**Kick-off: gantry bag palletizer with infeed conveyor**

Feed and fertiliser mills still stack sacks by hand behind their bagging lines. Our customers are the integrators who equip those mills. They want one standard machine that they can set down, connect and fence in. Plan for 40 a year.

**Load**
- Woven sacks up to 50 kg, 765 x 505 mm. They arrive up to 180 mm thick and should go on the pallet about 130 mm thick.
- Pallets 1450 x 1200 x 125 mm, with six layers of five sacks. Overhang up to 50 mm a side is accepted. A loaded pallet weighs up to 2,000 kg.
- 450 sacks an hour while a pallet is being built, two shifts a day.

**Site**
- The bagging line delivers sacks lying flat, 550 mm above the floor.
- A fork truck changes pallets from one long side. Its lowered mast is 2.1 m high and has to reach in under the machine. The pallet's underside may be at most 400 mm up.
- Floor space is 10.5 x 2.6 m under a 3.4 m ceiling.
- The machine may weigh 3,200 kg empty.
- The largest section we ship must fit 4.2 x 2.5 x 3.0 m.
- Supply is 380 V three-phase from a 32 A socket, and air at 6 bar.
- The air is dusty, and fertiliser dust corrodes.

**Safety**
- Stops to IEC 60204-1, category 1.
- Neither a sack nor the pallet may fall at a stop or a power cut.
- The integrator supplies the fence and light curtain. We provide their connections, and a signal that holds the bagging line.

**Cost**
The works cost should stay under 30,000 euros, controls included. Integrators compare us with hand labour, so this figure matters as much as the rate.

Layout, processes and suppliers are open. Please come back with a concept, the load cases, and a straight list of what is met, missed or still to be tested.

## Design

## Eight seconds a sack

450 an hour leaves 8.0 s per sack. Three sacks across and two along, with 5 mm gaps, make a layer of 1535 x 1275 mm. It overhangs the pallet by 42.5 and 37.5 mm a side. The head must travel 2.38 m to the farthest place, 385 mm to either side, and turn.

Load cases:
- 310 kg moving bridge with sack, of which 200 kg is the cross carriage (estimates)
- 2,000 kg pallet on a 250 kg platform: 2,250 x 9.81 = 22.1 kN

## Who moves vertically, and other forks in the road

The truck's mast must pass under the front beam, so the gantry stands high: 2360 mm is free under the fascia.

| Choice | Taken | Alternative | Why it loses |
|---|---|---|---|
| Layer height | pallet sinks | head goes down 0.85 m | a rigid column reaches 2.80 + 0.85 = 3.65 m; two strokes at 1 m/s add at least 1.7 s |
| Grip | tines under the sack | suction | woven, dusty cloth leaks |
| Lift | one motor, chains | four screw jacks | four long screws in dust, and more cost |
| Infeed | 29° cleated belt | 18° smooth belt | 2.1 m longer: 11.4 m |
| Cabinet | inside the frame | on its front | 2.68 m wide |

## Picking a sack off rollers without a vertical axis

Table rollers stand 95.25 mm apart, with 35 mm gaps. Each of two claws has eight tines 12.7 mm thick, which leaves 11 mm on either side. As a claw closes through 80°, its tips dip 62 mm below the roller tops, then end 23 mm above them with the sack. The table's sides are notched to let them through.

Friction of 0.2 on the tines holds 0.2 x 490 = 98 N, but 2 m/s² needs 100 N. Two air cylinders therefore press a plate on the sack with 590 N.

## One shaft, four corners

A 4 kW gearmotor turns one low cross shaft. On each side a pull chain draws two chains, one per corner, over head sprockets. A pull chain carries 11 kN against 93 kN breaking load. At the platform every chain ends on two M12 bolts, which level it or take up slack.

The shaft is 50 mm 42CrMo4. It passes 22.1 kN x 69 mm = 1530 N m through the transfer sprocket, which therefore has two keys. The motor's brake gives 40 N m; holding the load takes 1530 x 17/25/71 = 15 N m.

## Keeping the bridge square

The rails are 2040 mm apart. One servo drives a belt on each side through a torque shaft, and slots in the bridge's belt brackets let it be squared. Its beams are 80 x 80 x 4 tube. The nearer one takes about 1300 N and sags 0.9 mm.

Machining a 3.7 m frame would be costly, so rails are lined up in a jig and bedded in epoxy.

## What each drive needs and has

| Axis | Needs | Rated |
|---|---|---|
| Bridge | 310 x 2 = 620 N | 880 N |
| Cross | 200 x 2 = 400 N | 550 N |
| Turn | about 9 kg m² x 10 = 90 N m | 110 N m |
| Claw, limp sack | (490 + 590)/2 x 0.15 = 81 N m | closing pushes with 1178 N x 74.5 mm = 88 N m; opening pulls with 990 N |
| Lift | 22.1 kN | 34 kN |
| Incline, two sacks | 981 x 0.79 x 0.075 = 58 N m | 115 N m |
| Feed rollers, three sacks | 1470 x 0.1 x 0.03 = 4 N m | 33 N m |
| Table rollers, one sack | 490 x 0.1 x 0.03 = 1.5 N m | 9 N m |
| Flattener, about 50 kg on the sack | 490 x 0.5 x 0.145 = 36 N m | 110 N m |

The turn key reverses for most sacks, some two million times a year. It is 56 mm long and bears 61 MPa.

## Flat sacks, one in hand

The flattener drum rests on adjusting bolts, 122 mm over the rollers, and can swing up to 200 mm. The table has its own motor, so one sack waits for the claws while the next comes up.

## Forty a year: saw, laser, weld

No piece earns tooling.

| Family | Material | Process | What it asks of the shape |
|---|---|---|---|
| Frame, platform, bridge | S235 tube, walls 4 to 6 | sawn, welded | straight or mitred cuts |
| Plates, brackets | S235 | laser, some folded or tapped | flat outlines, few gauges |
| Hanger plates | S355 | laser | plain strip |
| Chain lugs, claw shafts | S355 | sawn | bar sections |
| Lift shafts | 42CrMo4 | sawn, keyways milled | no shoulders |
| Turn hub, flange | C45 | turned | seats round one axis |
| Turn housing | aluminium 6061-T6 | turned from tube | plain ring |
| Tines, hold-down plate | stainless 304 | laser, the plate folded | flat outlines; the steel is there for the fertiliser |
| Most guards, cabinet | DC01 | laser, folded | open corners at bends |

Walls of 10 mm would add some 700 kg to the frame's 60 m of tube and break the mass limit.

Motors, bearings, profile rails, chains, belts, rollers, cylinders and controls are bought.

## Cables, hoses and a safe stop

Most gantry cables climb a trunk at the rear and run on through one or two cable chains. Seven hoses and two sensor leads wind loosely round the turn housing, and close and open like a clock spring.

At a stop the air is vented, springs lock the claws' rods, and the drives ramp down. Power and brakes drop after 0.6 s. The valves keep their position without current, and check valves under the hold-down's valve keep its plate pressed on the sack.

Without that pressure the sack would slide off. The bridge brakes at 1.5/0.4 = 3.75 m/s², and 188 N would act against 98 N of friction; with the head turned half round, the stop plate is on the wrong side. Tines and plate together hold 0.2 x (490 + 2 x 590) = 334 N. A power cut asks for the most, 300 N: on pulleys of 40.7 mm radius the brakes slow the bridge at 8 x 8/0.0407/310 = 5.1 m/s² and the carriage at 2.5 x 10/0.0407/200 = 3.1 m/s², together 6.0 m/s². One claw then takes 81 N m from the load, 97 N x 0.181 = 18 N m from the sack's braking and 6 x 6.0 x 0.12 = 4 N m from that of its own 6 kg of tines, 103 N m in all. Its rod lock holds 1400 N x 74.5 mm = 104 N m.

## Building and reaching it

1. Weld and paint the frame; fit lift shaft, motor and platform.
2. Fit head sprockets, guards and chains; level the platform.
3. Bed the rails; add the bridge, the carriage with its turn unit, and the belts.
4. Join table, roller conveyor, flattener and incline.
5. Bolt on the gripper, built on the bench; then cabinet and cables.

Jack screws tension the gantry belts. The lift chains' guards come off with M6 screws.

## Check against the brief

| Target | Verdict |
|---|---|
| 450 an hour, two shifts | 6.6 s worked: 4.7 travel, 0.9 gripping, 1.0 sack creep; to be tested |
| 50 kg sack, 2,000 kg pallet | drives suffice, except that the claws' isn't shown: 88 N m against 81 N m leaves out cylinder friction and lost pressure; a 63 mm bore would give 139 N m. To be tested with limp sacks; grip to be tested; structure, and welds for fatigue, to be calculated, then tested |
| Six layers, overhang 50 mm | 42.5 mm as laid out, 45.5 mm with the pallet's 3 mm of play; to be tested, as the sacks fall into place |
| 180 mm sacks in, 130 mm out | the drum lifts to 200 mm; to be tested |
| Infeed at 550 mm | met, belt foot at about 490 mm |
| Pallet at 400 mm | met, 350 mm |
| Mast 2.1 m | met, 2.36 m, with the gripper parked outside the bay |
| 10.5 x 2.6 x 3.4 m | met: 9.25 x 2.34 x 3.04 m |
| 3,200 kg | estimate 2,850 kg; to be weighed |
| Shipping section | met: frame with lift drive 3.8 x 2.34 x 2.65 m |
| 32 A, air at 6 bar | 32 A met: 9.8 kW of motors draw about 22 A; air open: the cylinders are rated at 6 bar, and the loss in regulator, valves and hose must be worked out |
| Dust and corrosion | open: the slider bed is bare steel, and the cabinet's air comes through a filter mat; protection to be settled, then to be tested |
| Stop category 1 | provided; to be tested |
| Fence, light curtain, line signal | met: terminals and a relay are provided |
| Nothing falls at a stop | pallet held by the brake; sack not yet proven: tines and plate hold only just, 334 N against 300 N, and rod locks of 104 N m against 103 N m leave nothing for the sack's tilt onto one claw; stronger locks needed, then to be tested |
| 30,000 euros | not costed, quotes to be gathered before release; served by sawn and laser-cut weldments, one lift motor, air-driven claws and bedded rails |

Weak spots, still open:
- After a stop the hold-down still presses with up to 590 N. Before anyone works on the gripper, its air must be let out by the hand release at the valve bank, under a cover with four M6 screws. A label on the gripper, left out of the model, says so. A release within reach, without tools, must be added.
- The first layer falls about 275 mm, because the platform stops at 1780 mm. If filled sacks burst or shift in drop tests, the lift needs more travel.
- The cross carriage's shock absorbers take 136 J against 130 J, so its estimated 200 kg must be checked on a scale; above 212 kg it needs a larger size.
- Turned askew in the far front corner, the head would graze the bridge motor. The PLC must bar that pose. It must also allow claw swings over the table only in line with the roller gaps. Neither interlock is in the model yet.

design.py (build123d, millimetres) builds the pieces and their assembly, and ends with product, the parts list, where each made piece names the folder of its shop programs. Part 1 of 6:

FILE: design.py
"""High-level gantry bag palletizer with lifting pallet platform, roller conveyor, flattener and inclined belt.

x runs from the stacking bay's end toward the conveyor, y = 0 is the middle of the line, z = 0 the floor.
"""
import math
from contextlib import contextmanager
from itertools import combinations

from build123d import *


RIGHT, LEFT, BACK, FRONT, UP, DOWN = (1, 0, 0), (-1, 0, 0), (0, 1, 0), (0, -1, 0), (0, 0, 1), (0, 0, -1)
SIDES = (-1, 1)  # front, rear
BASE = (Align.CENTER, Align.CENTER, Align.MIN)

# ---------------------------------------------------------------- stock
T2, T3, T5, T6, T10, T13, T16, T19 = 1.9, 2.66, 4.76, 6.35, 9.53, 12.7, 15.88, 19.05  # sheet and plate gauges
BEND_R = {T2: 2, T3: 3, T6: 8}
PITCH = {4: 0.7, 5: 0.8, 6: 1, 8: 1.25, 10: 1.5, 12: 1.75, 14: 2, 16: 2, 20: 2.5, 24: 3}
CLEAR = {4: 4.5, 5: 5.5, 6: 7, 8: 9, 12: 13.5, 14: 15.5, 16: 18, 20: 22}
ACROSS_FLATS = {4: 7, 6: 10, 8: 13, 10: 16, 12: 18, 14: 21, 16: 24, 20: 30, 24: 36}
WASHERS = {8: (16, 8.4, 1.6), 10: (20, 10.5, 2), 12: (24, 13, 2.5), 16: (30, 17, 3)}  # ISO 7089: outside, bore, thickness
THICK_WASHER = (40, 13, 6)  # for M12, over a wide hole
LOCK_WASHER = (21, 10.7, 2.5)  # wedge-locking pair for M10, wide: outside, bore, thickness
NUT_H = {4: 3.2, 6: 5.2, 8: 6.8, 12: 10.8, 14: 12.8, 16: 14.8, 20: 18, 24: 21.5}
BEAM, POST_L, GRID, BRIDGE_BEAM, LEG, TIE = 100, 150, 60, 80, 60, 40
POST_TUBE = {"type": "box", "w": BEAM, "h": POST_L, "wall": 6, "r": 10}
BEAM_TUBE = {"type": "box", "w": BEAM, "h": BEAM, "wall": 5, "r": 8}
GRID_TUBE = {"type": "box", "w": GRID, "h": BEAM, "wall": 5, "r": 8}
BRACE_TUBE = {"type": "box", "w": 80, "h": BEAM, "wall": 5, "r": 8}
BRIDGE_TUBE = {"type": "box", "w": BRIDGE_BEAM, "h": BRIDGE_BEAM, "wall": 4, "r": 6}
LEG_TUBE = {"type": "box", "w": LEG, "h": LEG, "wall": 3, "r": 5}
TIE_TUBE = {"type": "box", "w": TIE, "h": TIE, "wall": 3, "r": 5}
TRUNK_TUBE = {"type": "box", "w": 180, "h": 120, "wall": 2, "r": 4}
LONG_TRAY = {"type": "channel", "w": 130, "h": 30, "wall": 3}
CROSS_TRAY = {"type": "channel", "w": 160, "h": 75, "wall": 3}
ROLLER_CHANNEL = {"type": "channel", "w": 100, "h": 40, "wall": 5}
INCLINE_CHANNEL = {"type": "channel", "w": 140, "h": 60, "wall": 5}
PAD_BAR = {"type": "rect", "w": 40, "h": 10}
GUIDE_BAR = {"type": "rect", "w": 30, "h": 30}
STOP_BAR = {"type": "rect", "w": 40, "h": 40}
BLOCK_BAR = {"type": "rect", "w": 60, "h": 80}
STRIP_BAR = {"type": "rect", "w": 30, "h": 5}
CRUSH_TUBE, CRUSH_HOLE = {"type": "tube", "d": 20, "wall": 3}, 20.24  # sleeves in 51/64 inch holes, where M12 bolts cross a tube
WIDE_TUBE, WIDE_HOLE = {"type": "tube", "d": 30, "wall": 4}, 30.16  # sleeves in 1 3/16 inch holes, in which an M12 bolt shifts 5 each way
LUG_BAR, ANCHOR_BAR, LIFT_STOP_BAR, HOLDER_BAR = ({"type": "rect", "w": w, "h": h} for w, h in ((25, 40), (22, 35), (40, 80), (50, 30)))
BOSS_L = 20  # tapped bosses, welded flush into the same holes where a wall is too thin for M10
SHAFT_D, LIFT_SHAFT_D, TABLE_SHAFT_D = 25, 50, 18
LEAD_IN = 0.5  # on the ends of the shafts, which are bright bar h9 in H7 bores
SHAFT_BAR = {"type": "round", "d": SHAFT_D}
LIFT_BAR = {"type": "round", "d": LIFT_SHAFT_D}
CHAINS = {12.7: (7.92, 7.2), 19.05: (11.91, 11.7), 25.4: (15.88, 14.6)}  # ANSI B29.1 pitch: roller, width of a tooth
KEYS = {TABLE_SHAFT_D: (6, 6, 28, 3.5), SHAFT_D: (8, 7, 28, 4), LIFT_SHAFT_D: (14, 9, 100, 5.5)}  # DIN 6885 A: width, height, length, depth in the shaft
LONG_KEY = 56

# ---------------------------------------------------------------- frame
FRAME_L, FRAME_W, FRAME_H = 3700, 2100, 2600
OUTER = FRAME_W / 2
INNER = OUTER - BEAM
POST_H = FRAME_H - BEAM
MID_X = 2400  # the middle posts' face toward the stack
INFEED_X = MID_X + POST_L
END_X = FRAME_L - POST_L
SHELF_Z, DECK_Z = 660, 1920
SILL_X, RUNNER_Y = 2150, 650  # the base grid stands back for the forklift
BRACE_LEG = 580
DECK_BEARER_Y = 390
SHELF_BEARER_YS = (-720, 830)
FASCIA_H, CHEEK_L = 140, 200
GUARD_L, GUARD_FOOT_Z, GUARD_BEVEL = 1040, 100, 110
GUARD_WIDE, GUARD_NARROW, GUARD_FLANGE, GUARD_LIP = 240, 130, 65, 25
GUARD_ZS = (POST_H - FASCIA_H - 2 * GUARD_L, POST_H - FASCIA_H - GUARD_L)  # each guard is folded in two lengths
GUARD_HOLES, GUARD_SCREW_Y, GUARD_ACCESS = (120, 520, 920), 36, 11  # the driver passes the lip, and outside the chains
TRUNK_X, TRUNK_Z, TRUNK_TOP = 3420, SHELF_Z + TRUNK_TUBE["h"] / 2, POST_H - 20
LONG_TRAY_X, LONG_TRAY_Z = (-100, 3300), 2510
BEAM_HOLE, BEAM_HOLE_YS = 40, (900, -300)  # the bridge motor's cables run through the end beam
CABLE_CLIP, POST_CLIP_ZS, SILL_CLIP_YS = (24, 20, 8.5), (435, 1000, 1380), (770, 330, -70)

# ---------------------------------------------------------------- lift
LIFT_CHAIN, LIFT_TEETH = 25.4, 17  # ANSI 80H
DUPLEX, MOTOR_TEETH, TRANSFER_TEETH = (0, -1.225 * LIFT_CHAIN), 17, 25  # the motor's chain has two rows
DUPLEX_HUB, LIFT_HUB = (-44, 58), (0, 95)
LIFT_R = LIFT_CHAIN / 2 / math.sin(math.pi / LIFT_TEETH)
LIFT_X, LIFT_Z = MID_X - CHEEK_L / 2, 190
REACH_X, AXLE_Z = LIFT_X - 80 * LIFT_CHAIN, 2410  # whole links apart, so that the platform hangs level
AXLE_D, RACE_D, RACE_L, SPACER_L = 30, 40, 38, 5.5
CHAIN_SPAN = RACE_L + SPACER_L  # room for the cotter ends of two connecting links, 21 each
REACH_Y = INNER + T6 + RACE_L / 2
HEAD_Y, PULL_Y = REACH_Y + CHAIN_SPAN, REACH_Y + CHAIN_SPAN / 2
SPANNER_HOLES = (6, 24, 5)  # for a pin spanner: diameter, span, depth
AXLE_THREAD, AXLE_THREAD_L, AXLE_HEAD, AXLE_RELIEF = 24, 24, (42, 6), (19.6, 6)
YOKE_Z, YOKE_PINS = 1921, 3 * LIFT_CHAIN  # head and reach chain meet the pull chain in a yoke
SQUARE_UNITS = {  # side, bolt spacing, bolt, hole, flange, height
    "Square": (143, 111, 14, 16, 18, 40),  # UCF210
    "Heavy": (162, 130, 16, 19, 22, 46),  # spherical roller unit, for 26 kN beside the motor's chain and 58 kN at a stall
}
OVAL_UNIT_BOLTS, OVAL_UNIT_FLANGE = 99, 14  # UCFL205
MOTOR_BED = (350, 250)
MOTOR_HEIGHT, MOTOR_FOOT, MOTOR_BOLTS = 150, 22, (290, 145)
MOTOR_X, MOTOR_Y, MOTOR_Z = INFEED_X + MOTOR_BED[0] / 2, OUTER - MOTOR_BED[1] / 2, SHELF_Z + T19 + T6 + MOTOR_HEIGHT
TRANSFER_Y, TRANSFER_STUD, TRANSFER_GUARD_W = 1155, 170, 266
LIFT_SHAFT_YS = (-OUTER - 58, TRANSFER_Y + DUPLEX_HUB[1] + 3)
KEEPER_R = LIFT_R + CHAINS[LIFT_CHAIN][0] / 2 + 3  # the rollers can leave their seats by 3, of the 14 that would clear a tooth
PLATFORM_Z, PLATFORM_HALF = 530, 920
PLATFORM_XS = (210, 2230)  # middles of the end beams
LIFT_DOWN, LIFT_UP = 180, 1250
HANGER_TOP, LUG_ZS, LUG_END = 810, (774, 608), 15  # the lugs that carry, and those for the pull chains' tails
ANCHOR_L, ANCHOR_BOLTS, ANCHOR_EDGE = 78, 52, 12  # a crosshead on two M12 bolts, which bear 33 MPa under a full pallet; its edge from the pin
CHAIN_PIN, YOKE_TONGUE = 8, 23
ANCHOR_Z, TAIL_Z = 867, 491  # the chains' end pins
YOKE_TOP = (LIFT_X + LIFT_R, YOKE_Z + YOKE_PINS / 2, 0)
HEAD_TRACK = [(LIFT_X - LIFT_R, ANCHOR_Z, 0), (LIFT_X, AXLE_Z, LIFT_R), YOKE_TOP]
REACH_TRACK = [(REACH_X - LIFT_R, ANCHOR_Z, 0), (REACH_X, AXLE_Z, LIFT_R), (LIFT_X, AXLE_Z, LIFT_R), YOKE_TOP]
PULL_TRACK = [(LIFT_X + LIFT_R, YOKE_Z - YOKE_PINS / 2, 0), (LIFT_X, LIFT_Z, LIFT_R), (LIFT_X - LIFT_R, TAIL_Z, 0)]
GUIDE_XS, GUIDE_L = (125, MID_X + 25), 1700
WHEEL_D, WHEEL_PLAY, WHEEL_OFFSET = 62, 1, 18
BLOCK_GAP, BLOCK_BOLTS = 3, 44
BLOCK_L = GUIDE_XS[1] - GUIDE_BAR["h"] / 2 - BLOCK_GAP - T6 - PLATFORM_XS[1] - BEAM / 2
BLOCK_Y = INNER - GUIDE_BAR["w"] - WHEEL_D / 2 - WHEEL_PLAY
WHEEL_X = WHEEL_D / 2 + WHEEL_PLAY - BLOCK_GAP
HOLDER_SEAT = PLATFORM_XS[0] - GUIDE_XS[0] - GUIDE_BAR["h"] / 2 - BLOCK_GAP
BUFFER, LIFT_STOP_LS, LIFT_STOP_LAP = 30, (95, 240), 40  # a stop over each hanger plate
PALLET_X, PALLET = 1205, (1450, 1200, 125)
PALLET_ROWS = (-685, -228, 228, 685)
PALLET_GUIDE_L, PALLET_FLARE, PALLET_PLAY = 260, 10, 3  # behind the stack
REST_XS = (PALLET_X - 710, PALLET_X + 710)
REST_DROP = PLATFORM_Z - 2 * BEAM - T16 - LIFT_DOWN
SACK, SACK_GAP, LAYERS = (765, 505, 132), 5, 6

# ---------------------------------------------------------------- gantry
RAIL_Y, RAIL_STEP, RAIL_SEAT, RAIL_STACK = 1020, 60, 9, 30  # profile rail HGR20
RAIL_BLOCK_HOLES, RAIL_BLOCK, RAIL_BLOCK_L, RAIL_BLOCK_THREAD = (36, 32), (50, 44), 77, 6  # HGH20CA
# The weldments are larger than the mill. Each rail is lined up to 0.03 in a jig and bedded in epoxy, and so is each block under its foot or plate;
# the screws are tightened once it has set.
RAIL_BED, BLOCK_BED = 3, 2
RAIL_RISE = PAD_BAR["h"] + RAIL_BED
LONG_RAIL_L, LONG_RAIL_X, CROSS_RAIL_L = 3520, 1855, 1300
STOP_GAP, STOP_H, STOP_AXIS = 5, 50, 36
BRIDGE_X, BRIDGE_L, BRIDGE_W = 3180, 720, 1990
BRIDGE_FOOT, FOOT_SPAN = (90, 125), 580
FOOT_Z = FRAME_H + RAIL_RISE + RAIL_STACK + BLOCK_BED
BRIDGE_TOP = FOOT_Z + T13 + BRIDGE_BEAM
CROSS_XS = tuple(BRIDGE_X + s * (BRIDGE_L - BRIDGE_BEAM) / 2 for s in SIDES)
BRIDGE_RANGE, CROSS_TRAVEL = [-2390, 50], 450  # to the first touch of the shock absorbers; the rails run on for their stroke
SHOCKS = {  # thread, body, reach of the plunger, stroke, button
    "Bridge": (33, 108, 81, 50, 25),  # two at each end, for 310 kg at 1.5 m/s and the servo's peak force: 465 J
    "Cross": (25, 110, 33, 25, 20),  # one at each end, for 200 kg at 1 m/s and the peak force: 130 J
}
SHOCK_NUT, SHOCK_NOSE = 8, 12  # the body stands out of its holder by the nose
SHOCK_Y, SHOCK_Z, SHOCK_SEAT, SHOCK_HOLDER_END = 895, FRAME_H + 22, 325, 24
SHOCK_DROP = BRIDGE_TOP - BRIDGE_BEAM - SHOCK_Z
CROSS_SHOCK_RISE = RAIL_RISE + RAIL_STACK + BLOCK_BED + T13 / 2
BELT_PITCH, BELT_W, BELT_BACK, PULLEY_TEETH = 8, 30, 1.55, 32  # HTD 8M
PULLEY_R = PULLEY_TEETH * BELT_PITCH / math.tau
LONG_BELT_XS, LONG_BELT_Y, LONG_BELT_Z = (170, 3620), 850, FRAME_H - BEAM / 2
IDLER_STANDOFF = 40
IDLER_HEAD, IDLER_BRACKET_HALF, IDLER_JACK = 22, 65, 20
TORQUE_HALF, ANGLE_DRIVE_Y, ANGLE_DRIVE_BOX, ANGLE_DRIVE_HOLES = 929, -650, 132, 100
BELT_BRACKET_XS, BELT_BRACKET_L = [560 + 320 * k for k in range(9)], 115
CLAMP_L, CLAMP_W, CLAMP_T, CLAMP_HOLES = 160, 70, 14, (110, 48)
CROSS_BELT_X, CROSS_BELT_Y, CROSS_BELT_Z = 3390, 820, BRIDGE_TOP - IDLER_STANDOFF
CROSS_TRAY_X, CROSS_TRAY_Z = BRIDGE_X - (BRIDGE_L + CROSS_TRAY["w"]) / 2, 2672
CROSS_TRAY_SCREWS, CROSS_TRAY_SCREW_Z = (-850, -250, 250, 850), 2700
DRAG_W, DRAG_H, DRAG_WALL, DRAG_LINK, DRAG_TAB = 94, 46, 7, 62, (20, 60)  # cable chains
DRAG_END, DRAG_END_T = (50, DRAG_W + 13, 50), 10  # bracket at the moving end
LONG_DRAG = (1230, 75, 170, 1430)  # bend's place and radius, lower and upper run
CROSS_DRAG = (-430, 85, 430, 510)
LONG_DRAG_Y = OUTER + LONG_TRAY["w"] / 2
LONG_DRAG_TOP = LONG_TRAY_Z + LONG_TRAY["wall"] + 2 * LONG_DRAG[1] + DRAG_H + 0.5 + DRAG_END_T
CROSS_DRAG_TOP = CROSS_TRAY_Z + CROSS_TRAY["wall"] + 2 * CROSS_DRAG[1] + DRAG_H + 0.5 + DRAG_END_T
CARRIAGE_Z = BRIDGE_TOP + RAIL_RISE + RAIL_STACK + BLOCK_BED
CARRIAGE_XS, CARRIAGE_HALF, CARRIAGE_BLOCK_Y = (2800, 3535), 180, 130
VALVE_COVER, VALVE_COVER_HOLES = (280, 240, 215), (220, 276)
VALVE_X, VALVE_Y, VALVE_HOLES = 2945, 350, 130
TOW_X, TOW_Y, TOW_W, TOW_HOLES = 2810, 50, 60, (44, 30)
HOSE_HOLE = (2940, 160)
REDUCER_CIRCLE, REDUCER_SPIGOT, REDUCER_FLANGE = 130, 110, 12  # planetary size 120
BRIDGE_SERVO, CROSS_SERVO, TURN_SERVO = (130, 95, 185), (80, 105, 145), (80, 140, 110)  # flange, where it starts, length with any brake

# ---------------------------------------------------------------- rollers and head
ROLLER_D, ROLLER_Z, ROLLER_HALF = 60, 2120, 360
ROLLER_CHAIN, ROLLER_TEETH = 12.7, 15  # ANSI 40
ROLLER_PITCH = 7.5 * ROLLER_CHAIN
ROLLER_R = ROLLER_CHAIN / 2 / math.sin(math.pi / ROLLER_TEETH)
TABLE_ROLLER_XS = [2600 + k * ROLLER_PITCH for k in range(10)]
FEED_ROLLER_XS = [3590 + k * ROLLER_PITCH for k in range(25)]
ROLLER_CHAIN_YS, GROOVE_YS, GROOVE_R, CORD_D = (318, 340), (-15, 15), 26, 6
DRIVEN_GAP, ROLLER_DRIVE_Z = 11, 1900.5  # the motor's chain wraps the two rollers beside this gap
ROLLER_DRIVE_X = FEED_ROLLER_XS[DRIVEN_GAP] + ROLLER_PITCH / 2
DRIVE_GUARD, DRIVE_GUARD_STUDS = (-55, 180, 168), (80, 135)  # below and above the motor's shaft, width
TROUGH_L, TROUGH_W, TROUGH_Z = 1050, 60, 2070
TABLE_XS, TABLE_Z, NOTCH_Z, NOTCH_W = (2560, 3540), DECK_Z + T3, 2060, 46
TABLE_BOLT_XS = (2650, 3450)
TABLE_DRIVE_DROP, TABLE_DRIVE_Y, TABLE_DRIVE_FLANGE = 10.5 * ROLLER_CHAIN, 290, (120, 140, 80)  # under the last roller; side, bolt circle, spigot
TABLE_TERMINALS = (80, -30, 150)
HEAD_X = TABLE_ROLLER_XS[5]
HOUSING_D, HOUSING_BORE, HOUSING_L, HOUSING_CIRCLE = 220, 180, 210, 200
FLANGE_T, SPIGOT, RING_RECESS = 30, 4, 6
RING_BORE, RING_D, RING_T, RING_CIRCLES, RING_SINK = 80, 165, 22, (97, 148), 5.4  # crossed roller bearing
HUB_T, HUB_CIRCLE, HUB_PILOT, COUNTERBORE = 25, 130, 50, 10
HUB_NECK, TURN_SHAFT_L, TURN_KEY = (50, 22), 70, -38  # the neck reaches up into the flange; shaft and key from the reducer's face
HUB_SCREW_Z, HUB_SCREW_ANGLES, HUB_THREAD_R = 13, (126, 234), 28  # two set screws
FLANGE_Z = CARRIAGE_Z - HOUSING_L - FLANGE_T
RING_Z = FLANGE_Z + RING_RECESS - RING_T
HEAD_Z = RING_Z - HUB_T
TURN_RANGE, TURN_OVERRUN, TURN_STOP = [-90, 180], 13, 20
HEAD_L, HEAD_W, HEAD_WAIST = 740, 490, (330, 360)
SACK_STOP, SACK_STOP_SCREWS = (400, -85, -337), [(y, -115) for y in (-150, 0, 150)]  # width, top and bottom from the head
HOLD_STROKE, HOLD_BODY, HOLD_YOKE, HOLD_GUIDES = 100, (93, 42, 138), 10, 64  # guided cylinder, bore 25
HOLD_Z, HOLD_GAP, HOLD_HOLES, HOLD_SCREWS, HOLD_PORTS = -133, 6, (34, 44, 0, 64), 40, (30, 115)  # its yoke's underside from the head, the rest from there
HOLD_Y, HOLD_PLATE = (HEAD_WAIST[1] + HOLD_BODY[1]) / 2 + T10, (400, 464, 30)
CLAW_Y, CLAW_DROP, CLAW_SWING, CLAW_SHAFT_L = 270, 140, 80, 836
CLAW_BEARING_LEAN = 45  # the flange units lean, and leave room for a sack 200 thick
TINE_XS, TINE_REACH, TINE_DROP = [(k - 3.5) * ROLLER_PITCH for k in range(8)], 200, 189
STROKE, ROD_LOCK, PIN_D, PIN_WASHER, REAR_WASHER, PIN_BUSH = 125, 67, 16, 4, 5, (18, 15)  # ISO 15552, bore 50
ROD_FORK, REAR_FORK = (32, 16.4, 32, 40.2), (45, 21, 20, 50.2)  # ISO 8140 M16 and ISO 15552 AB6: width, slot, throat, shoulder of the screw
CYLINDER_PINS, CYLINDER_PORTS = 234 + ROD_LOCK + 2 * STROKE, (44, 116 + STROKE)  # drawn out
LOCK_PORT = 133 + STROKE + ROD_LOCK / 2
LEVER_X = 3 * ROLLER_PITCH  # near a bearing, where the lever bends its shaft least
LEVER_RISE = STROKE / 2 / math.tan(math.radians(CLAW_SWING / 2))

# ---------------------------------------------------------------- conveyors
LEG_Y = 380
FEED_XS, FEED_Z = (3545, 5915), 2110  # side channels: ends, middle
FEED_TOP, FEED_UNDER = FEED_Z + ROLLER_CHANNEL["w"] / 2, FEED_Z - ROLLER_CHANNEL["w"] / 2
FEED_LEG_XS, FEED_TIE_Z, FEED_BOLT_Y = (3900, 5470), 935, 383
LEG_BEAM_Z, STAY_SPAN = FEED_UNDER - 15 - LEG / 2, 440  # two stays set the conveyor off from the table
SPLICE_BOLTS, SPLICE_Z = (-70, -20), FEED_UNDER + 15  # from the side channel's end
LOW_GUIDE, HIGH_GUIDE = (4676, 588, 90), (5445, 930, 160)  # middle, length, height
SIDE_GUIDE_Y, SIDE_GUIDE_END, CHAIN_ROOF_Y = 270, 40, 305
FLARE_L, FLARE_Y = 240, 352  # the high guides open toward the incline
RIB_XS, RIB_SPAN = (5180, 5540), 240
PRESS_XS, PRESS_TOP = (3780, 4190), 2700  # flattener posts
PRESS_FOOT_L, PRESS_FOOT_BOLTS = 380, 240
PRESS_PIVOT_Z, PRESS_ARM, PRESS_SLOPE, PRESS_ARM_Y, PRESS_SWING = 2600, 285, 40, 345, 18.5
PRESS_X = PRESS_XS[1] - PRESS_ARM * math.cos(math.radians(PRESS_SLOPE))
PRESS_Z = PRESS_PIVOT_Z - PRESS_ARM * math.sin(math.radians(PRESS_SLOPE))
PRESS_HEEL, PRESS_STUD = (-40, -110), 100
PRESS_TUBE, PRESS_DRUM_L, PRESS_SHAFT_YS = {"type": "tube", "d": 290, "wall": 4}, 580, (-385, 565)
SLEEVE_TUBE, SLEEVE_L = {"type": "tube", "d": 36, "wall": 6}, 693
PIVOT_BAR, BUSH_D, BUSH_L = {"type": "round", "d": 20}, 25, 20
WORM_W, WORM_HOLES, WORM_KEY_END, WORM_BRAKE = 103, 100, 26.5, 55  # worm reducer size 63
LIFT_TERMINALS, LIFT_ENCODER, WORM_TERMINALS = (-165, 0, -300), (0, 0, -590), (250, -62, WORM_W / 2)
ROLLER_DRIVE_SHAFT, INCLINE_DRIVE_SHAFT = 60.5 + T16, 70.5
CREST_X, CREST_Z, SLOPE = 6030, 2070, 29
INCLINE_L, INCLINE_SIDE = 3420, (40, 3365)  # along the slope from the head drum
INCLINE_TOP = INCLINE_CHANNEL["w"] / 2
DRUM_TUBE, DRUM_L, DISC_INSET = {"type": "tube", "d": 140, "wall": 5}, 690, 4
DRUM_D, CROWN, INNER_DISC = 146, 1.5, 105  # over the lagging, whose crown tracks the belt
STUB_D, STUB_Y, STUB_L, IDLE_JOURNAL, DRIVE_JOURNAL = 40, 225, 155, 43, 95
FEED_BELT_W, FEED_BELT_T, CLEATS, CLEAT = 650, 4, 24, 10
WEB_HOLES = [570 + 320 * k for k in range(8)]
BED_START, BED_L, BED_W = 100, 1610, 696
BED_TIES = [120 + 530 * k for k in range(7)]
NIP_BAR = (INCLINE_L - 92, -48)  # one more tie keeps fingers out of the tail drum's nip
TAKE_UP_BOLTS, TAKE_UP_L, JACK_AXIS, JACK_GAP = (120, 215), 290, 12, 25
TAKE_UP = (-10, 50)  # 1.5% of the span between the drums
INCLINE_LEGS = {"Tall": (6280, (510,)), "Middle": (7640, (460, 950)), "Short": (8910, (190,))}  # place, heights of the ties
CROSS_BRACE_ZS = (650, 1600)
PORTAL_XS, PORTAL_TOP, PORTAL_FOOT_BOLTS, INCLINE_BOLT_Y = (170, 570), 400, 520, 398
INCLINE_DRIVE, INCLINE_CHAIN_Y, INCLINE_STUD = (304, 516), 440, 80
INCLINE_FACE_Y = LEG_Y + LEG / 2  # the worm reducer stands over the portal's rear beam, with its face close to the chain
INCLINE_CHAIN, INCLINE_TEETH = 19.05, 15  # ANSI 60
FOOT_GUIDE_X, FOOT_GUIDE_Y, FOOT_GUIDE_L, FOOT_GUIDE_GAP = 2850, 300, 1030, 22
GUIDE_CLAMP_XS, GUIDE_CLAMP_Y, GUIDE_CLAMP_H, GUIDE_ROD_Z = (2500, 3250), 405, 65, 42
ROD_BAR, ROD_HOLE, GUIDE_ROD_LS = {"type": "round", "d": 12}, 12.5, (230, 130)
TRANSFER_RUN = (MOTOR_X - LIFT_X, MOTOR_Z - LIFT_Z)
TRANSFER_STUDS, INCLINE_STUDS = (245, 505), (305, 360)  # along the chain from the driven shaft

# ---------------------------------------------------------------- controls
CABINET = (588, 340, 1140)
CABINET_X, CABINET_BACK, CABINET_Z = END_X - 2 - CABINET[0] / 2, -690, SHELF_Z + T3
CABINET_LIP, CABINET_BOLTS = 25, (500, 270)
DOOR, GASKET = (572, 1124, 16), (580, 1132, 12, 6)  # the door's rim squeezes the foam by a third
DOOR_Z = CABINET_Z + CABINET[2] / 2
SCREEN_AT, SCREEN_CUT = (18, 365), (192, 138)  # on the door, from its middle
SCREEN_CLIP_X = SCREEN_CUT[0] / 2 - 12
STOP_AT, LOCK_AT, LOCK_CAM = (30, 198), (238, 0), 4
LOCK_DEPTH = OUTER + CABINET_BACK - CABINET[1] + T2 + 0.1
BUTTONS_AT = [(STOP_AT[0] + k * 70, STOP_AT[1]) for k in (-2, -1, 1, 2)]
PANEL_HOLE, HINGE_REACH = 22.5, 13
HINGE_X, HINGE_Y, HINGE_ZS = CABINET_X - CABINET[0] / 2 - HINGE_REACH, -OUTER - 6, (1040, 1660)
FAN_AT, SWITCH_AT, VENT_AT, INLET_AT = (1000, 160), (620, 150), (300, 160), (100, 130)  # right wall: height, from the back
FAN_HOLES, INLET_HOLES, EARTH_LUG, LOOM_RISE = 105, 60, 24, 25
GLANDS_AT = [(60 * (k - 4), 0) for k in range(9)] + [(180 - 60 * k, 60) for k in range(6)]
TRUNK_MOUTH, TRUNK_SLIT = (164, 93), (-80, 24, 9.5)
PANEL, PANEL_Z, PANEL_STUDS, PANEL_STUD = (500, 1000), 1285, (460, 970), 32  # mounting plate
PANEL_Y = CABINET_BACK - T2 - PANEL_STUD - T6
DIN_ROWS, DUCT_ROWS, DIN_L, DIN_HOLES = (415, 240, -450), (325, 155, -390), 480, 460  # 60 of air over and under the drives, 90 between their rows
MODULES = {  # width, height, depth, rail, places
    "Main breaker": (54, 85, 75, 0, (-210,)),
    "Drive breaker": (54, 85, 75, 0, (-155, -100, -45)),
    "Contactor": (45, 80, 95, 0, (6, 52)),
    "Lift brake contactor": (45, 58, 60, 0, (98,)),
    "Safety relay": (45, 100, 115, 0, (144,)),
    "Power supply": (63, 120, 115, 0, (200,)),
    "PLC": (220, 90, 85, 1, (-128,)),
    "Relay": (16, 80, 70, 1, (-8, 11, 28, 45, 229)),
    "Belt brake contactor": (45, 58, 60, 1, (78,)),
    "Control breaker": (36, 85, 75, 1, (120, 160, 200)),
    "Terminal row": (400, 50, 45, 2, (0,)),
}
DRIVES = {  # width, height, depth, row, places
    "Large servo drive": (85, 170, 180, -15, (-190,)),
    "Small servo drive": (60, 170, 170, -15, (-95, -15)),
    "Lift inverter": (130, 190, 170, -15, (170,)),
    "Conveyor inverter": (75, 115, 135, -258, (-205, -115, -25, 65)),
}
SERVICE_BOX, SERVICE_BOLTS = (400, 360, 290), (340, 280)
SERVICE_X = INFEED_X + 2 + SERVICE_BOX[0] / 2
RESISTORS = {"Braking resistor": (280, 0, -70), "Bridge braking resistor": (180, -50, 70)}  # span of the holes, place in the service box
REGULATOR_AT, REGULATOR_HOLES = (FRAME_L - 80, -540, 900), 190  # on the frame's end, beside the main switch
STATION, STATION_HOLES = (68, 56), 88  # stop buttons in boxes, at the belt's foot and at the rear: side, height
SENSOR_AXIS, SENSOR_L, PHOTOCELL_NOSE, PROXIMITY_NOSE = 50, 66, 44, 58  # the 8 mm proximity sensors stand 4 to 5 off their targets

# Hubs on keys: bore, outside, places of keys and of set screws along the axis.
HUBS = {
    "Lift sprocket": (LIFT_SHAFT_D, 85, (44,), (50,)),
    "Transfer sprocket": (LIFT_SHAFT_D, 100, (sum(DUPLEX_HUB) / 2,), (32,)),
    "Motor sprocket": (LIFT_SHAFT_D, 90, (sum(DUPLEX_HUB) / 2,), (32,)),
    "Lift coupling": (LIFT_SHAFT_D, 85, (-57, 57), (-57, 57)),
    "Table sprocket": (TABLE_SHAFT_D, 46, (14,), (24,)),
    "Torque coupling": (SHAFT_D, 48, (-25, 25), (-25, 25)),
    "Belt pulley": (SHAFT_D, 60, (8,), (27,)),
    "Roller drive sprocket": (SHAFT_D, 46, (14,), (24,)),
    "Incline sprocket": (SHAFT_D, 60, (14,), (24,)),
    "Bridge gearmotor output": (SHAFT_D, 40, (ANGLE_DRIVE_BOX / 2,), (ANGLE_DRIVE_BOX + 8,)),
    "Flattener gearmotor output": (SHAFT_D, 40, (WORM_W / 2,), (WORM_W + 8,)),
}
RINGS = {"Oval bearing ring": (SHAFT_D, 33.7, 31), "Square bearing ring": (LIFT_SHAFT_D, 62.5, 47), "Heavy bearing ring": (LIFT_SHAFT_D, 69, 51)}  # bore, outside, set screw
LIFT_KEYS = (HUBS["Lift coupling"][2][1], PULL_Y - HUBS["Lift sprocket"][2][0])
TRANSFER_KEY = TRANSFER_Y + HUBS["Transfer sprocket"][2][0]
TORQUE_KEYS = (HUBS["Torque coupling"][2][1], LONG_BELT_Y - HUBS["Belt pulley"][2][0])
ANGLE_DRIVE_KEY = HUBS["Bridge gearmotor output"][2][0] - ANGLE_DRIVE_Y
PRESS_KEY = PRESS_ARM_Y + PRESS_STUD + HUBS["Flattener gearmotor output"][2][0] - PRESS_SHAFT_YS[0]
HEAD_DRUM_KEY = INCLINE_CHAIN_Y + HUBS["Incline sprocket"][2][0] - STUB_Y
PLANETARY_KEY = HUBS["Belt pulley"][2][0] - T10 - IDLER_STANDOFF


# ================================================================ features
def at(x=0, y=0, z=0, along=RIGHT, up=UP):
    """The place that lays a piece's x along one direction and its z along another."""
    return Location(Plane((x, y, z), x_dir=along, z_dir=up))


def facing(way, spots):
    return [Location(Plane(Vector(p), z_dir=way)) for p in spots]


def upright(x, y, z, t):
    """A plate that stands in the xz plane with its middle at y."""
    return at(x, y + t / 2, z, RIGHT, FRONT)


def across(x, y, z, t):
    """A plate that stands in the yz plane with its middle at x."""
    return at(x - t / 2, y, z, BACK, RIGHT)


def pair(span, x=0, y=0, z=0):
    return [(x + s * span / 2, y, z) for s in SIDES]


def four(span_x, span_y, x=0, y=0, z=0):
    return [(x + a * span_x / 2, y + b * span_y / 2, z) for a in SIDES for b in SIDES]


def polar(r, angle, z=0):
    return r * math.cos(math.radians(angle)), r * math.sin(math.radians(angle)), z


def circle(d, count, z=0, first=0):
    return [polar(d / 2, first + k * 360 / count, z) for k in range(count)]


def corners(x0, x1, y0, y1, r=0):
    return [(x0, y0, r), (x1, y0, r), (x1, y1, r), (x0, y1, r)]


def centred(length, width, r=0):
    return corners(-length / 2, length / 2, -width / 2, width / 2, r)


def pitch_r(pitch, teeth):
    return pitch / 2 / math.sin(math.pi / teeth)


def block(x0, x1, y0, y1, z0, z1, mode=Mode.ADD):
    with Locations(((x0 + x1) / 2, (y0 + y1) / 2, (z0 + z1) / 2)):
        Box(abs(x1 - x0), abs(y1 - y0), abs(z1 - z0), mode=mode)


def boss(d, z0, z1, mode=Mode.ADD):
    with Locations((0, 0, z0)):
        Cylinder(d / 2, z1 - z0, align=BASE, mode=mode)


def pegs(d, spots, way, length, mode=Mode.ADD):
    with Locations(*facing(way, spots)):
        Cylinder(d / 2, length, align=BASE, mode=mode)


def drill(d, spots, way, depth):
    pegs(d, spots, way, depth, Mode.SUBTRACT)


def outline(points):
    """A face through (x, y, corner radius) points."""
    with BuildSketch() as sketch:
        with BuildLine():
            Polyline(*[p[:2] for p in points], close=True)
        make_face()
        for x, y, r in (p for p in points if len(p) > 2 and p[2]):
            fillet(sketch.vertices().sort_by_distance((x, y, 0))[0], r)
    return sketch.sketch


def prism(points, z0, z1, plane=Plane.XY, mode=Mode.ADD):
    extrude(plane.offset(z0) * outline(points), amount=z1 - z0, dir=plane.z_dir, mode=mode)


def hexagon(flats, z0, z1, mode=Mode.ADD):
    prism(circle(flats / math.cos(math.pi / 6), 6), z0, z1, mode=mode)


def finned(d, fins):
    """Outline of a motor's ribbed housing."""
    return [polar(d / 2 - drop, (k + part) * 360 / fins) for k in range(fins) for part, drop in ((0, 12), (0.1, 0), (0.3, 0), (0.4, 12))]


def keyway(d, place, long=False):
    """A key's pocket in a shaft; the place lies on the axis, with x along it and z through the key."""
    width, height, length, depth = KEYS[d]
    with BuildSketch(Plane(place).offset(d / 2 - depth)) as pocket:
        SlotOverall(LONG_KEY if long else length, width)
    extrude(pocket.sketch, amount=height, mode=Mode.SUBTRACT)


def keyed_bore(d, z0, z1, sides=(1,)):
    width, height, _, depth = KEYS[d]
    boss(d, z0, z1, Mode.SUBTRACT)
    for s in sides:
        block(0, s * (d / 2 - depth + height + 0.3), -width / 2, width / 2, z0, z1, Mode.SUBTRACT)


def key_sides(hub):
    """The transfer sprocket carries the whole 1530 N m on two opposite keys: 136 MPa."""
    return SIDES if hub == "Transfer sprocket" else (1,)


def hub_bore(name, z0, z1):
    bore, outside, _, screws = HUBS[name]
    keyed_bore(bore, z0, z1, key_sides(name))
    drill(8, [(0, 0, z) for z in screws], BACK, outside / 2 + 1)


def sawn(section, length, start=(0, 0), end=(0, 0)):
    """Stock along x from 0, w across y and h up z; start and end are the cuts' mitre and bevel."""
    kind, wall = section["type"], section.get("wall", 0)
    spare = 200 if any(start + end) else 0
    with BuildPart() as bar:
        with BuildSketch(Plane.YZ.offset(-spare)):
            if kind == "box":
                RectangleRounded(section["w"], section["h"], section["r"])
                RectangleRounded(section["w"] - 2 * wall, section["h"] - 2 * wall, section["r"] - wall, mode=Mode.SUBTRACT)
            elif kind == "channel":
                Rectangle(section["w"], section["h"], align=(Align.CENTER, Align.MIN))
                with Locations((0, wall)):
                    Rectangle(section["w"] - 2 * wall, section["h"], align=(Align.CENTER, Align.MIN), mode=Mode.SUBTRACT)
            elif kind == "rect":
                Rectangle(section["w"], section["h"])
            else:
                Circle(section["d"] / 2)
                if wall:
                    Circle(section["d"] / 2 - wall, mode=Mode.SUBTRACT)
        extrude(amount=length + 2 * spare)
        if spare:
            for x, cut, keep in ((0, start, Keep.TOP), (length, end, Keep.BOTTOM)):
                split(bisect_by=Plane((x, 0, 0), z_dir=(1, *(-math.tan(math.radians(a)) for a in cut))), keep=keep)
    return bar.part


def mitred(section, length):
    """A frame member whose short side is +y."""
    return sawn(section, length, (45, 0), (-45, 0))


def plate(t, points, holes=(), slots=()):
    """Flat plate on z = 0; holes are (diameter, places), slots (length, width, angle, places)."""
    with BuildPart() as sheet:
        with BuildSketch():
            add(outline(points))
            for d, spots in holes:
                with Locations(*[p[:2] for p in spots]):
                    Circle(d / 2, mode=Mode.SUBTRACT)
            for length, width, angle, spots in slots:
                with Locations(*[p[:2] for p in spots]):
                    SlotOverall(length, width, rotation=angle, mode=Mode.SUBTRACT)
        extrude(amount=t, dir=UP)
    return sheet.part


def folded(t, profile, x0, x1):
    """Sheet folded square along x. The profile is one face in (y, z); the metal lies to its left."""
    points = [Vector(p) for p in profile]
    lefts = [(b - a).normalized().rotate(Axis.Z, 90) for a, b in zip(points, points[1:])]
    near, far = [], []
    for p, before, after in zip(points, [Vector(0, 0)] + lefts, lefts + [Vector(0, 0)]):
        turn, q = round(before.cross(after).Z), p + (before + after) * t
        near.append((p.X, p.Y, abs(turn) * BEND_R[t] + t * (turn > 0)))
        far.append((q.X, q.Y, abs(turn) * BEND_R[t] + t * (turn < 0)))
    with BuildPart() as sheet:
        prism(near + far[::-1], x0, x1, Plane.YZ)
    return sheet.part


def pan(length, width, height, t=T2):
    """Sheet with four edges folded up and relieved corners."""
    relief = BEND_R[t] + t + 1
    with BuildPart() as sheet:
        for a, b, turn in ((length / 2, width / 2, 0), (width / 2, length / 2, 90)):
            add(folded(t, [(-b, height), (-b, 0), (b, 0), (b, height)], relief - a, a - relief), rotation=(0, 0, turn))
    return sheet.part


def turned(profile):
    """A body of revolution about z through (diameter, z) points."""
    with BuildPart() as piece:
        revolve(Plane.XZ * outline([(d / 2, z) for d, z in profile]), Axis.Z)
    return piece.part


def keyed_shaft(section, length, keys=(), keys_below=()):
    with BuildPart() as shaft:
        add(sawn(section, length))
        chamfer(shaft.edges().filter_by(GeomType.CIRCLE), LEAD_IN)
        for way, places in ((UP, keys), (DOWN, keys_below)):
            for x in places:
                keyway(section["d"], at(x, up=way))
    return shaft.part


def pitch_line(wheels, closed):
    """The line clockwise round (x, y, radius) wheels: its length, and the point at a distance along and outside it."""
    spans = list(zip(wheels, wheels[1:] + wheels[:1] * closed))
    normals = [math.atan2(b[1] - a[1], b[0] - a[0]) + math.acos((a[2] - b[2]) / math.dist(a[:2], b[:2])) for a, b in spans]
    legs = [(a, b, n, math.sqrt(math.dist(a[:2], b[:2]) ** 2 - (a[2] - b[2]) ** 2), (n - following) % math.tau * b[2])
            for (a, b), n, following in zip(spans, normals, normals[1:] + normals[:1])]

    def point(s, out=0):
        for a, b, n, run, wrap in legs:
            if s <= run + 1e-6:
                return Vector(a[:2]) + Vector(a[2] + out, -s).rotate(Axis.Z, math.degrees(n))
            if s <= run + wrap + 1e-6:
                return Vector(b[:2]) + Vector(polar(b[2] + out, math.degrees(n - (s - run) / b[2])))
            s -= run + wrap

    return sum(leg[3] + leg[4] for leg in legs), point


# ================================================================ frame
def lift_post(hand):
    with BuildPart() as post:
        add(sawn(POST_TUBE, POST_H))
        drill(6, [(z + hole, hand * GUARD_SCREW_Y, POST_L / 2) for z in GUARD_ZS for hole in GUARD_HOLES], DOWN, POST_TUBE["wall"])
    return post.part


def make_lift_post():
    return lift_post(1)


def make_mirrored_lift_post():
    return lift_post(-1)


def make_end_post():
    return sawn(POST_TUBE, POST_H)


def make_top_beam():
    return sawn(BEAM_TUBE, FRAME_L - BEAM / 2 - T5, start=(45, 0))


def make_top_end_beam():
    way_in, way_out = (OUTER - BEAM / 2 - y for y in BEAM_HOLE_YS)
    with BuildPart() as beam:
        add(mitred(BEAM_TUBE, FRAME_W - BEAM))
        drill(BEAM_HOLE, [(way_in, -BEAM / 2, 0)], BACK, BEAM_TUBE["wall"])
        drill(BEAM_HOLE, [(way_out, 0, -BEAM / 2)], UP, BEAM_TUBE["wall"])
    return beam.part


def make_beam_cap():
    return plate(T5, centred(BEAM, BEAM, BEAM_TUBE["r"]))


def make_end_sill():
    return sawn(POST_TUBE, 2 * INNER)


def make_bay_runner():
    return sawn(GRID_TUBE, SILL_X - POST_L)


def make_bay_tie():
    return sawn(GRID_TUBE, RUNNER_Y - GRID)


def make_bay_sill():
    return sawn(GRID_TUBE, FRAME_W - 2 * T19)


def make_infeed_runner():
    return sawn(GRID_TUBE, FRAME_L - BEAM - SILL_X - GRID)


def make_side_member():
    return sawn(BEAM_TUBE, END_X - INFEED_X)


def shelf_holes(side, y):
    """Holes for the bosses of cabinet and service box in the shelf member at y."""
    cabinet = pair(CABINET_BOLTS[0], CABINET_X - INFEED_X, CABINET_BACK - (CABINET[1] - side * CABINET_BOLTS[1]) / 2 - y, BEAM / 2)
    service = pair(SERVICE_BOLTS[0], SERVICE_X - INFEED_X, (SERVICE_BOX[1] + side * SERVICE_BOLTS[1]) / 2 - OUTER - y, BEAM / 2)
    drill(CRUSH_HOLE, cabinet + service, DOWN, BEAM_TUBE["wall"])


def make_cabinet_member():
    with BuildPart() as member:
        add(make_side_member())
        shelf_holes(-1, BEAM / 2 - OUTER)
    return member.part


def make_cross_member():
    return sawn(BEAM_TUBE, 2 * INNER)


def make_shelf_bearer():
    return sawn(GRID_TUBE, FRAME_L - BEAM - INFEED_X)


def make_cabinet_bearer():
    with BuildPart() as bearer:
        add(make_shelf_bearer())
        shelf_holes(1, SHELF_BEARER_YS[0])
    return bearer.part


def make_deck_bearer():
    with BuildPart() as bearer:
        add(sawn(GRID_TUBE, FRAME_L - MID_X - 2 * BEAM))
        drill(CRUSH_HOLE, [(x - MID_X - BEAM, 0, BEAM / 2) for x in TABLE_BOLT_XS], DOWN, GRID_TUBE["wall"])
    return bearer.part


def make_deck_sheet():
    bolts = [(x - MID_X, s * DECK_BEARER_Y) for x in TABLE_BOLT_XS for s in SIDES]
    return plate(T3, corners(BEAM / 2, FRAME_L - MID_X - BEAM - 2, 15 - INNER, INNER - 15, 5), [(26, bolts)])


def make_brace():
    return mitred(BRACE_TUBE, BRACE_LEG * math.sqrt(2) - BRACE_TUBE["w"])


def bearing_plate(kind):
    """Carries a square flange unit; the lift shaft drops into its slot."""
    _, bolts, thread = SQUARE_UNITS[kind][:3]
    left, right, top = SILL_X - LIFT_X, MID_X - LIFT_X, GUARD_ZS[0] - LIFT_Z - 1
    points = [(left, -LIFT_Z), (right, -LIFT_Z), (right, top), (left + 35, top), (left, BEAM - LIFT_Z)]
    return plate(T19, points, [(thread, four(bolts, bolts))], [(260, 60, 90, [(0, 100)])])


def make_front_bearing_plate():
    return bearing_plate("Square")


def make_rear_bearing_plate():
    return bearing_plate("Heavy")


def make_fascia():
    axles = [(x - POST_L, AXLE_Z - POST_H) for x in (REACH_X, LIFT_X)]
    return plate(T6, corners(0, MID_X - POST_L, -FASCIA_H, 0), [(AXLE_D + 0.4, axles)])


def sprocket_cheek(half):
    return plate(T6, corners(-half, half, -FASCIA_H, 0), [(AXLE_D + 0.4, [(0, AXLE_Z - POST_H)])])


def make_axle_cheek():
    return sprocket_cheek(MID_X - LIFT_X)


def make_reach_cheek():
    return sprocket_cheek(REACH_X - POST_L)


def make_guide_bar():
    return sawn(GUIDE_BAR, GUIDE_L)


def make_floor_lug():
    """For an M16 floor anchor. The anchors belong to the site and are left out"""
    return plate(T10, [(0, -35), (70, -35, 15), (70, 35, 15), (0, 35)], [(CLEAR[16], [(40, 0)])])


def make_motor_bed():
    return plate(T19, centred(*MOTOR_BED, 5), [(16, four(*MOTOR_BOLTS))])


def make_motor_shim():
    """Its gauge is chosen to set the sag of the motor's chain."""
    return plate(T6, centred(MOTOR_BOLTS[0] + 44, 45, 5), [(CLEAR[16], pair(MOTOR_BOLTS[0]))])


def make_reach_stop():
    return sawn(LIFT_STOP_BAR, LIFT_STOP_LS[0])


def make_lift_stop():
    return sawn(LIFT_STOP_BAR, LIFT_STOP_LS[1])


def make_chain_keeper():
    """Stands between the pull chain's plates under the lift sprocket, and keeps its rollers in the teeth"""
    with BuildPart() as keeper:
        add(plate(T6, corners(SILL_X + GRID - LIFT_X, MID_X - LIFT_X, 20 - LIFT_Z, -25)))
        boss(2 * KEEPER_R, 0, T6, Mode.SUBTRACT)
    return keeper.part


def rail_holes(length, z):
    count = length // RAIL_STEP
    return [((k - count / 2) * RAIL_STEP, 0, z) for k in range(count + 1)]


def rail_pad(length):
    with BuildPart() as pad:
        with Locations((-length / 2, 0, -PAD_BAR["h"] / 2)):
            add(sawn(PAD_BAR, length))
        drill(5, rail_holes(length, 0), DOWN, PAD_BAR["h"])
    return pad.part


def make_long_rail_pad():
    return rail_pad(LONG_RAIL_L)


def make_cross_rail_pad():
    return rail_pad(CROSS_RAIL_L)


def make_end_stop():
    with BuildPart() as stop:
        add(sawn(STOP_BAR, STOP_H))
        drill(8, [(STOP_AXIS, 0, STOP_BAR["h"] / 2)], DOWN, STOP_BAR["h"])
    return stop.part


def make_shock_stop():
    """Reaches in from the top beam, behind the rail"""
    return sawn(STOP_BAR, RAIL_Y - PAD_BAR["w"] / 2 - SHOCK_Y + 12)


def shock_holder(kind, axis):
    with BuildPart() as holder:
        add(sawn(HOLDER_BAR, round(axis) + SHOCK_HOLDER_END))
        drill(SHOCKS[kind][0] + 0.5, [(axis, 0, HOLDER_BAR["h"] / 2)], DOWN, HOLDER_BAR["h"])
    return holder.part


def make_bridge_shock_holder():
    return shock_holder("Bridge", SHOCK_DROP)


def make_cross_shock_holder():
    return shock_holder("Cross", CROSS_SHOCK_RISE)


def make_bearing_pad():
    return plate(T19, centred(134, 72, 5), [(14, pair(OVAL_UNIT_BOLTS)), (40, [(0, 0)])])


def make_torque_bracket():
    half = ANGLE_DRIVE_BOX / 2 + 2
    points = [(BEAM - LONG_BELT_XS[0], -half), (half, -half, 8), (half, half, 8), (BEAM - LONG_BELT_XS[0], half)]
    return plate(T10, points, [(CLEAR[8], four(ANGLE_DRIVE_HOLES, ANGLE_DRIVE_HOLES))], [(166, 46, 90, [(0, 60)])])


def make_idler_bracket():
    """A jack screw pushes the idler's nut along the slot, and so tensions the belt."""
    depth, half = INNER - LONG_BELT_Y - IDLER_STANDOFF, IDLER_BRACKET_HALF
    with BuildPart() as bracket:
        add(folded(T6, [(-half, depth), (-half, 0), (half, 0), (half, depth)], -35, 35))
        drill(8, [(0, -half, IDLER_JACK)], BACK, T6)
        with BuildSketch():
            SlotOverall(41, 17, rotation=90)
        extrude(amount=T6, mode=Mode.SUBTRACT)
    return bracket.part


def make_strip_bracket():
    return sawn(TIE_TUBE, BELT_BRACKET_L)


def make_slide_strip():
    return sawn(STRIP_BAR, BELT_BRACKET_XS[-1] - BELT_BRACKET_XS[0] + 2 * BEAM)


def make_level_trunk():
    return sawn(TRUNK_TUBE, OUTER + TRUNK_TUBE["h"] / 2 - CABINET_BACK - 1, end=(0, -45))


def make_riser_trunk():
    return sawn(TRUNK_TUBE, TRUNK_TOP - TRUNK_Z, start=(0, 45))

def make_long_tray():
    with BuildPart() as tray:
        add(sawn(LONG_TRAY, LONG_TRAY_X[1] - LONG_TRAY_X[0]))
        x = LONG_DRAG[0] + LONG_DRAG[2] + DRAG_TAB[0] - LONG_TRAY_X[0]
        drill(CLEAR[6], [(x, s * DRAG_TAB[1] / 2, 0) for s in SIDES], UP, LONG_TRAY["wall"])
    return tray.part


def lift_guard(width, below=0, hand=1):
    """Chain guard: flange on the post (z = 0), web in the frame's face, return lip. A longer one ends in a bevel."""
    face = hand * BEAM / 2
    profile = [(face - hand * GUARD_FLANGE, 0), (face, 0), (face, width), (face - hand * GUARD_LIP, width)]
    with BuildPart() as guard:
        add(folded(T2, profile[::hand], -below, GUARD_L))
        drill(CLEAR[6], [(x, hand * GUARD_SCREW_Y, 0) for x in GUARD_HOLES], UP, T2)
        drill(GUARD_ACCESS, [(x, hand * GUARD_SCREW_Y, width) for x in GUARD_HOLES], DOWN, T2)
        if below:
            bevel = [(-below, 8), (GUARD_BEVEL - below, width - 8), (GUARD_BEVEL - below, width), (-below, width)]
            prism(bevel, -BEAM, BEAM, Plane.XZ, Mode.SUBTRACT)
    return guard.part


def make_wide_guard():
    return lift_guard(GUARD_WIDE)


def make_narrow_guard():
    return lift_guard(GUARD_NARROW)


def make_front_foot_guard():
    return lift_guard(GUARD_NARROW, GUARD_ZS[0] - GUARD_FOOT_Z)


def make_rear_foot_guard():
    return lift_guard(GUARD_NARROW, GUARD_ZS[0] - GUARD_FOOT_Z, -1)


def chain_guard(run, width, depth, studs):
    """A pan over a chain drive, with its origin over the driven shaft"""
    span = math.hypot(*run)
    with BuildPart() as guard:
        with Locations((span / 2, 0)):
            add(pan(round(span) + width, width, depth))
        drill(CLEAR[8], [(x, 0, 0) for x in studs], UP, T2)
    return guard.part


def make_transfer_guard():
    return chain_guard(TRANSFER_RUN, TRANSFER_GUARD_W, TRANSFER_STUD - 5, TRANSFER_STUDS)


def make_transfer_guard_back():
    """Shuts the guard toward the motor, whose neck it lets through"""
    span, half = math.hypot(*TRANSFER_RUN), TRANSFER_GUARD_W / 2
    start, end = TRANSFER_STUDS[0] + 30, round(span) + half
    points = [(start, -half, 5), (end, -half, 5), (end, half, 5), (start + 120, half, 5), (start, half - 80, 5)]
    return plate(T3, points, [(150, [(span, 0)]), (30, [(TRANSFER_STUDS[1], 0)])])


def make_incline_guard():
    return chain_guard(INCLINE_DRIVE, 140, INCLINE_STUD - 16, INCLINE_STUDS)


def standoff(length):
    with BuildPart() as stud:
        add(sawn(PIVOT_BAR, length))
        drill(8, [(length, 0, 0)], LEFT, min(length, 25))
    return stud.part


def make_thread_boss():
    with BuildPart() as stud:
        add(sawn(PIVOT_BAR, BOSS_L))
        drill(10, [(0, 0, 0)], RIGHT, BOSS_L)
    return stud.part


def make_transfer_standoff():
    return standoff(TRANSFER_STUD)


def make_incline_standoff():
    return standoff(INCLINE_STUD)


def make_torque_standoff():
    with BuildPart() as stud:
        add(standoff(PRESS_STUD))
        drill(8, [(0, 0, 0)], RIGHT, 25)
    return stud.part


def make_panel_standoff():
    return standoff(PANEL_STUD)


def make_sensor_tab():
    return plate(T5, [(0, -24), (SENSOR_AXIS + 17, -15, 10), (SENSOR_AXIS + 17, 15, 10), (0, 24)], [(18.5, [(SENSOR_AXIS, 0)])])


# ================================================================ lift
def make_front_lift_shaft():
    """The shaft is in two halves that fit the mill"""
    return keyed_shaft(LIFT_BAR, -LIFT_SHAFT_YS[0], LIFT_KEYS)


def make_rear_lift_shaft():
    return keyed_shaft(LIFT_BAR, LIFT_SHAFT_YS[1], (*LIFT_KEYS, TRANSFER_KEY), [TRANSFER_KEY])


def make_sprocket_axle():
    (head_d, head_t), (relief_d, relief_l) = AXLE_HEAD, AXLE_RELIEF
    shoulder = BEAM - 1
    end = shoulder + AXLE_THREAD_L
    hole, span, depth = SPANNER_HOLES
    with BuildPart() as axle:
        add(turned([(0, -head_t), (head_d - 2, -head_t), (head_d, 1 - head_t), (head_d, 0), (AXLE_D - 0.02, 0), (AXLE_D - 0.02, shoulder - 1),
                    (AXLE_D - 2, shoulder), (relief_d, shoulder), (relief_d, shoulder + relief_l), (AXLE_THREAD, shoulder + relief_l),
                    (AXLE_THREAD, end - 2), (AXLE_THREAD - 4, end), (0, end)]))
        drill(hole, pair(span, z=-head_t), UP, depth)
    return axle.part


def spacer(outside, bore, length):
    return turned([(bore, 0), (outside - 1, 0), (outside, 0.5), (outside, length - 0.5), (outside - 1, length), (bore, length)])


def make_short_spacer():
    return spacer(RACE_D, AXLE_D + 0.3, SPACER_L)


def make_long_spacer():
    return spacer(RACE_D, AXLE_D + 0.3, 2 * SPACER_L + RACE_L)


def make_platform_end_beam():
    with BuildPart() as beam:
        add(sawn(BEAM_TUBE, 2 * PLATFORM_HALF))
        drill(WIDE_HOLE, four(2 * BLOCK_Y, BLOCK_BOLTS, PLATFORM_HALF, 0, BEAM / 2), DOWN, BEAM)
    return beam.part


def make_beam_sleeve():
    return sawn(WIDE_TUBE, BEAM)


def make_platform_beam():
    start = PLATFORM_XS[0] + BEAM / 2
    with BuildPart() as beam:
        add(sawn(BEAM_TUBE, PLATFORM_XS[1] - PLATFORM_XS[0] - BEAM))
        drill(CLEAR[20], [(x - start, 0, -BEAM / 2) for x in REST_XS], UP, BEAM_TUBE["wall"])
    return beam.part


def make_pallet_bearer():
    return sawn(GRID_TUBE, 2 * RUNNER_Y - BEAM)


def make_rest_pad():
    return plate(T16, centred(70, 70, 8), [(20, [(0, 0)])])


def make_pallet_guide():
    return sawn(STOP_BAR, PALLET_GUIDE_L)


def make_hanger_plate():
    """Shuts the end beam, so that all four of its walls carry the corner."""
    rise = HANGER_TOP - PLATFORM_Z
    return plate(T19, [(-BEAM / 2, -BEAM, 5), (BEAM / 2, -BEAM, 5), (BEAM / 2, rise, 5), (-BEAM / 2, rise, 5)])


def anchor_lug(chain_y):
    reach = chain_y - PLATFORM_HALF - T19
    with BuildPart() as lug:
        add(sawn(LUG_BAR, round(reach) + LUG_END))
        drill(12, [(reach, 0, LUG_BAR["h"] / 2)], DOWN, LUG_BAR["h"])
    return lug.part


def make_anchor_lug():
    return anchor_lug(HEAD_Y)


def make_reach_lug():
    return anchor_lug(REACH_Y)


def make_tail_lug():
    return anchor_lug(PULL_Y)


def tongue(x, root, pin):
    """Corners of a tongue that takes a connecting link of ANSI 80 chain."""
    half, tip = math.copysign(YOKE_TONGUE / 2, pin), pin + math.copysign(12, pin)
    return [(x + half, root), (x + half, tip, 1), (x - half, tip, 1), (x - half, root)]


def make_chain_anchor():
    """A connecting link of ANSI 80 chain straddles it."""
    width, height = ANCHOR_BAR["w"], ANCHOR_BAR["h"]
    with BuildPart() as anchor:
        add(sawn(ANCHOR_BAR, ANCHOR_L))
        drill(CHAIN_PIN, [(ANCHOR_L / 2, -width / 2, height / 2 - ANCHOR_EDGE)], BACK, width)
        drill(CLEAR[12], pair(ANCHOR_BOLTS, ANCHOR_L / 2, z=height / 2), DOWN, height)
    return anchor.part


def make_chain_yoke():
    """The pull chain hangs midway between the two chains that it draws."""
    pin, x, edge = YOKE_PINS / 2, CHAIN_SPAN / 2, (CHAIN_SPAN + YOKE_TONGUE) / 2
    points = [(edge, 0, 10), *tongue(x, 22, pin)[1:], *tongue(-x, 22, pin)[:3], (-edge, 0, 10), *tongue(0, -22, -pin)]
    with BuildPart() as yoke:
        add(plate(T16, points))
        drill(CHAIN_PIN, [(-edge, s * pin, T16 / 2) for s in SIDES], RIGHT, 2 * edge)
    return yoke.part


def make_wheel_holder():
    """Takes two guide rollers at right angles, and is bolted on by its top or by its end."""
    with BuildPart() as holder:
        add(sawn(BLOCK_BAR, BLOCK_L))
        drill(16, [(0, 0, WHEEL_OFFSET)], RIGHT, 32)
        drill(16, [(WHEEL_X, -BLOCK_BAR["w"] / 2, -WHEEL_OFFSET)], BACK, BLOCK_BAR["w"])
        drill(12, pair(BLOCK_BOLTS, HOLDER_SEAT, z=BLOCK_BAR["h"] / 2), DOWN, 31)
        drill(12, [(BLOCK_L, 0, s * BLOCK_BOLTS / 2) for s in SIDES], LEFT, 24)
    return holder.part


def make_holder_shim():
    """Its gauge, up to 12.7, is chosen to set the end rollers to their bars, and the bolts' length with it"""
    return plate(T6, centred(BLOCK_BAR["h"], BLOCK_BAR["w"], 3), [(CLEAR[12], pair(BLOCK_BOLTS))])


# ================================================================ bridge and carriage
def make_front_torque_shaft():
    return keyed_shaft(SHAFT_BAR, TORQUE_HALF, (*TORQUE_KEYS, ANGLE_DRIVE_KEY))


def make_rear_torque_shaft():
    return keyed_shaft(SHAFT_BAR, TORQUE_HALF, TORQUE_KEYS)
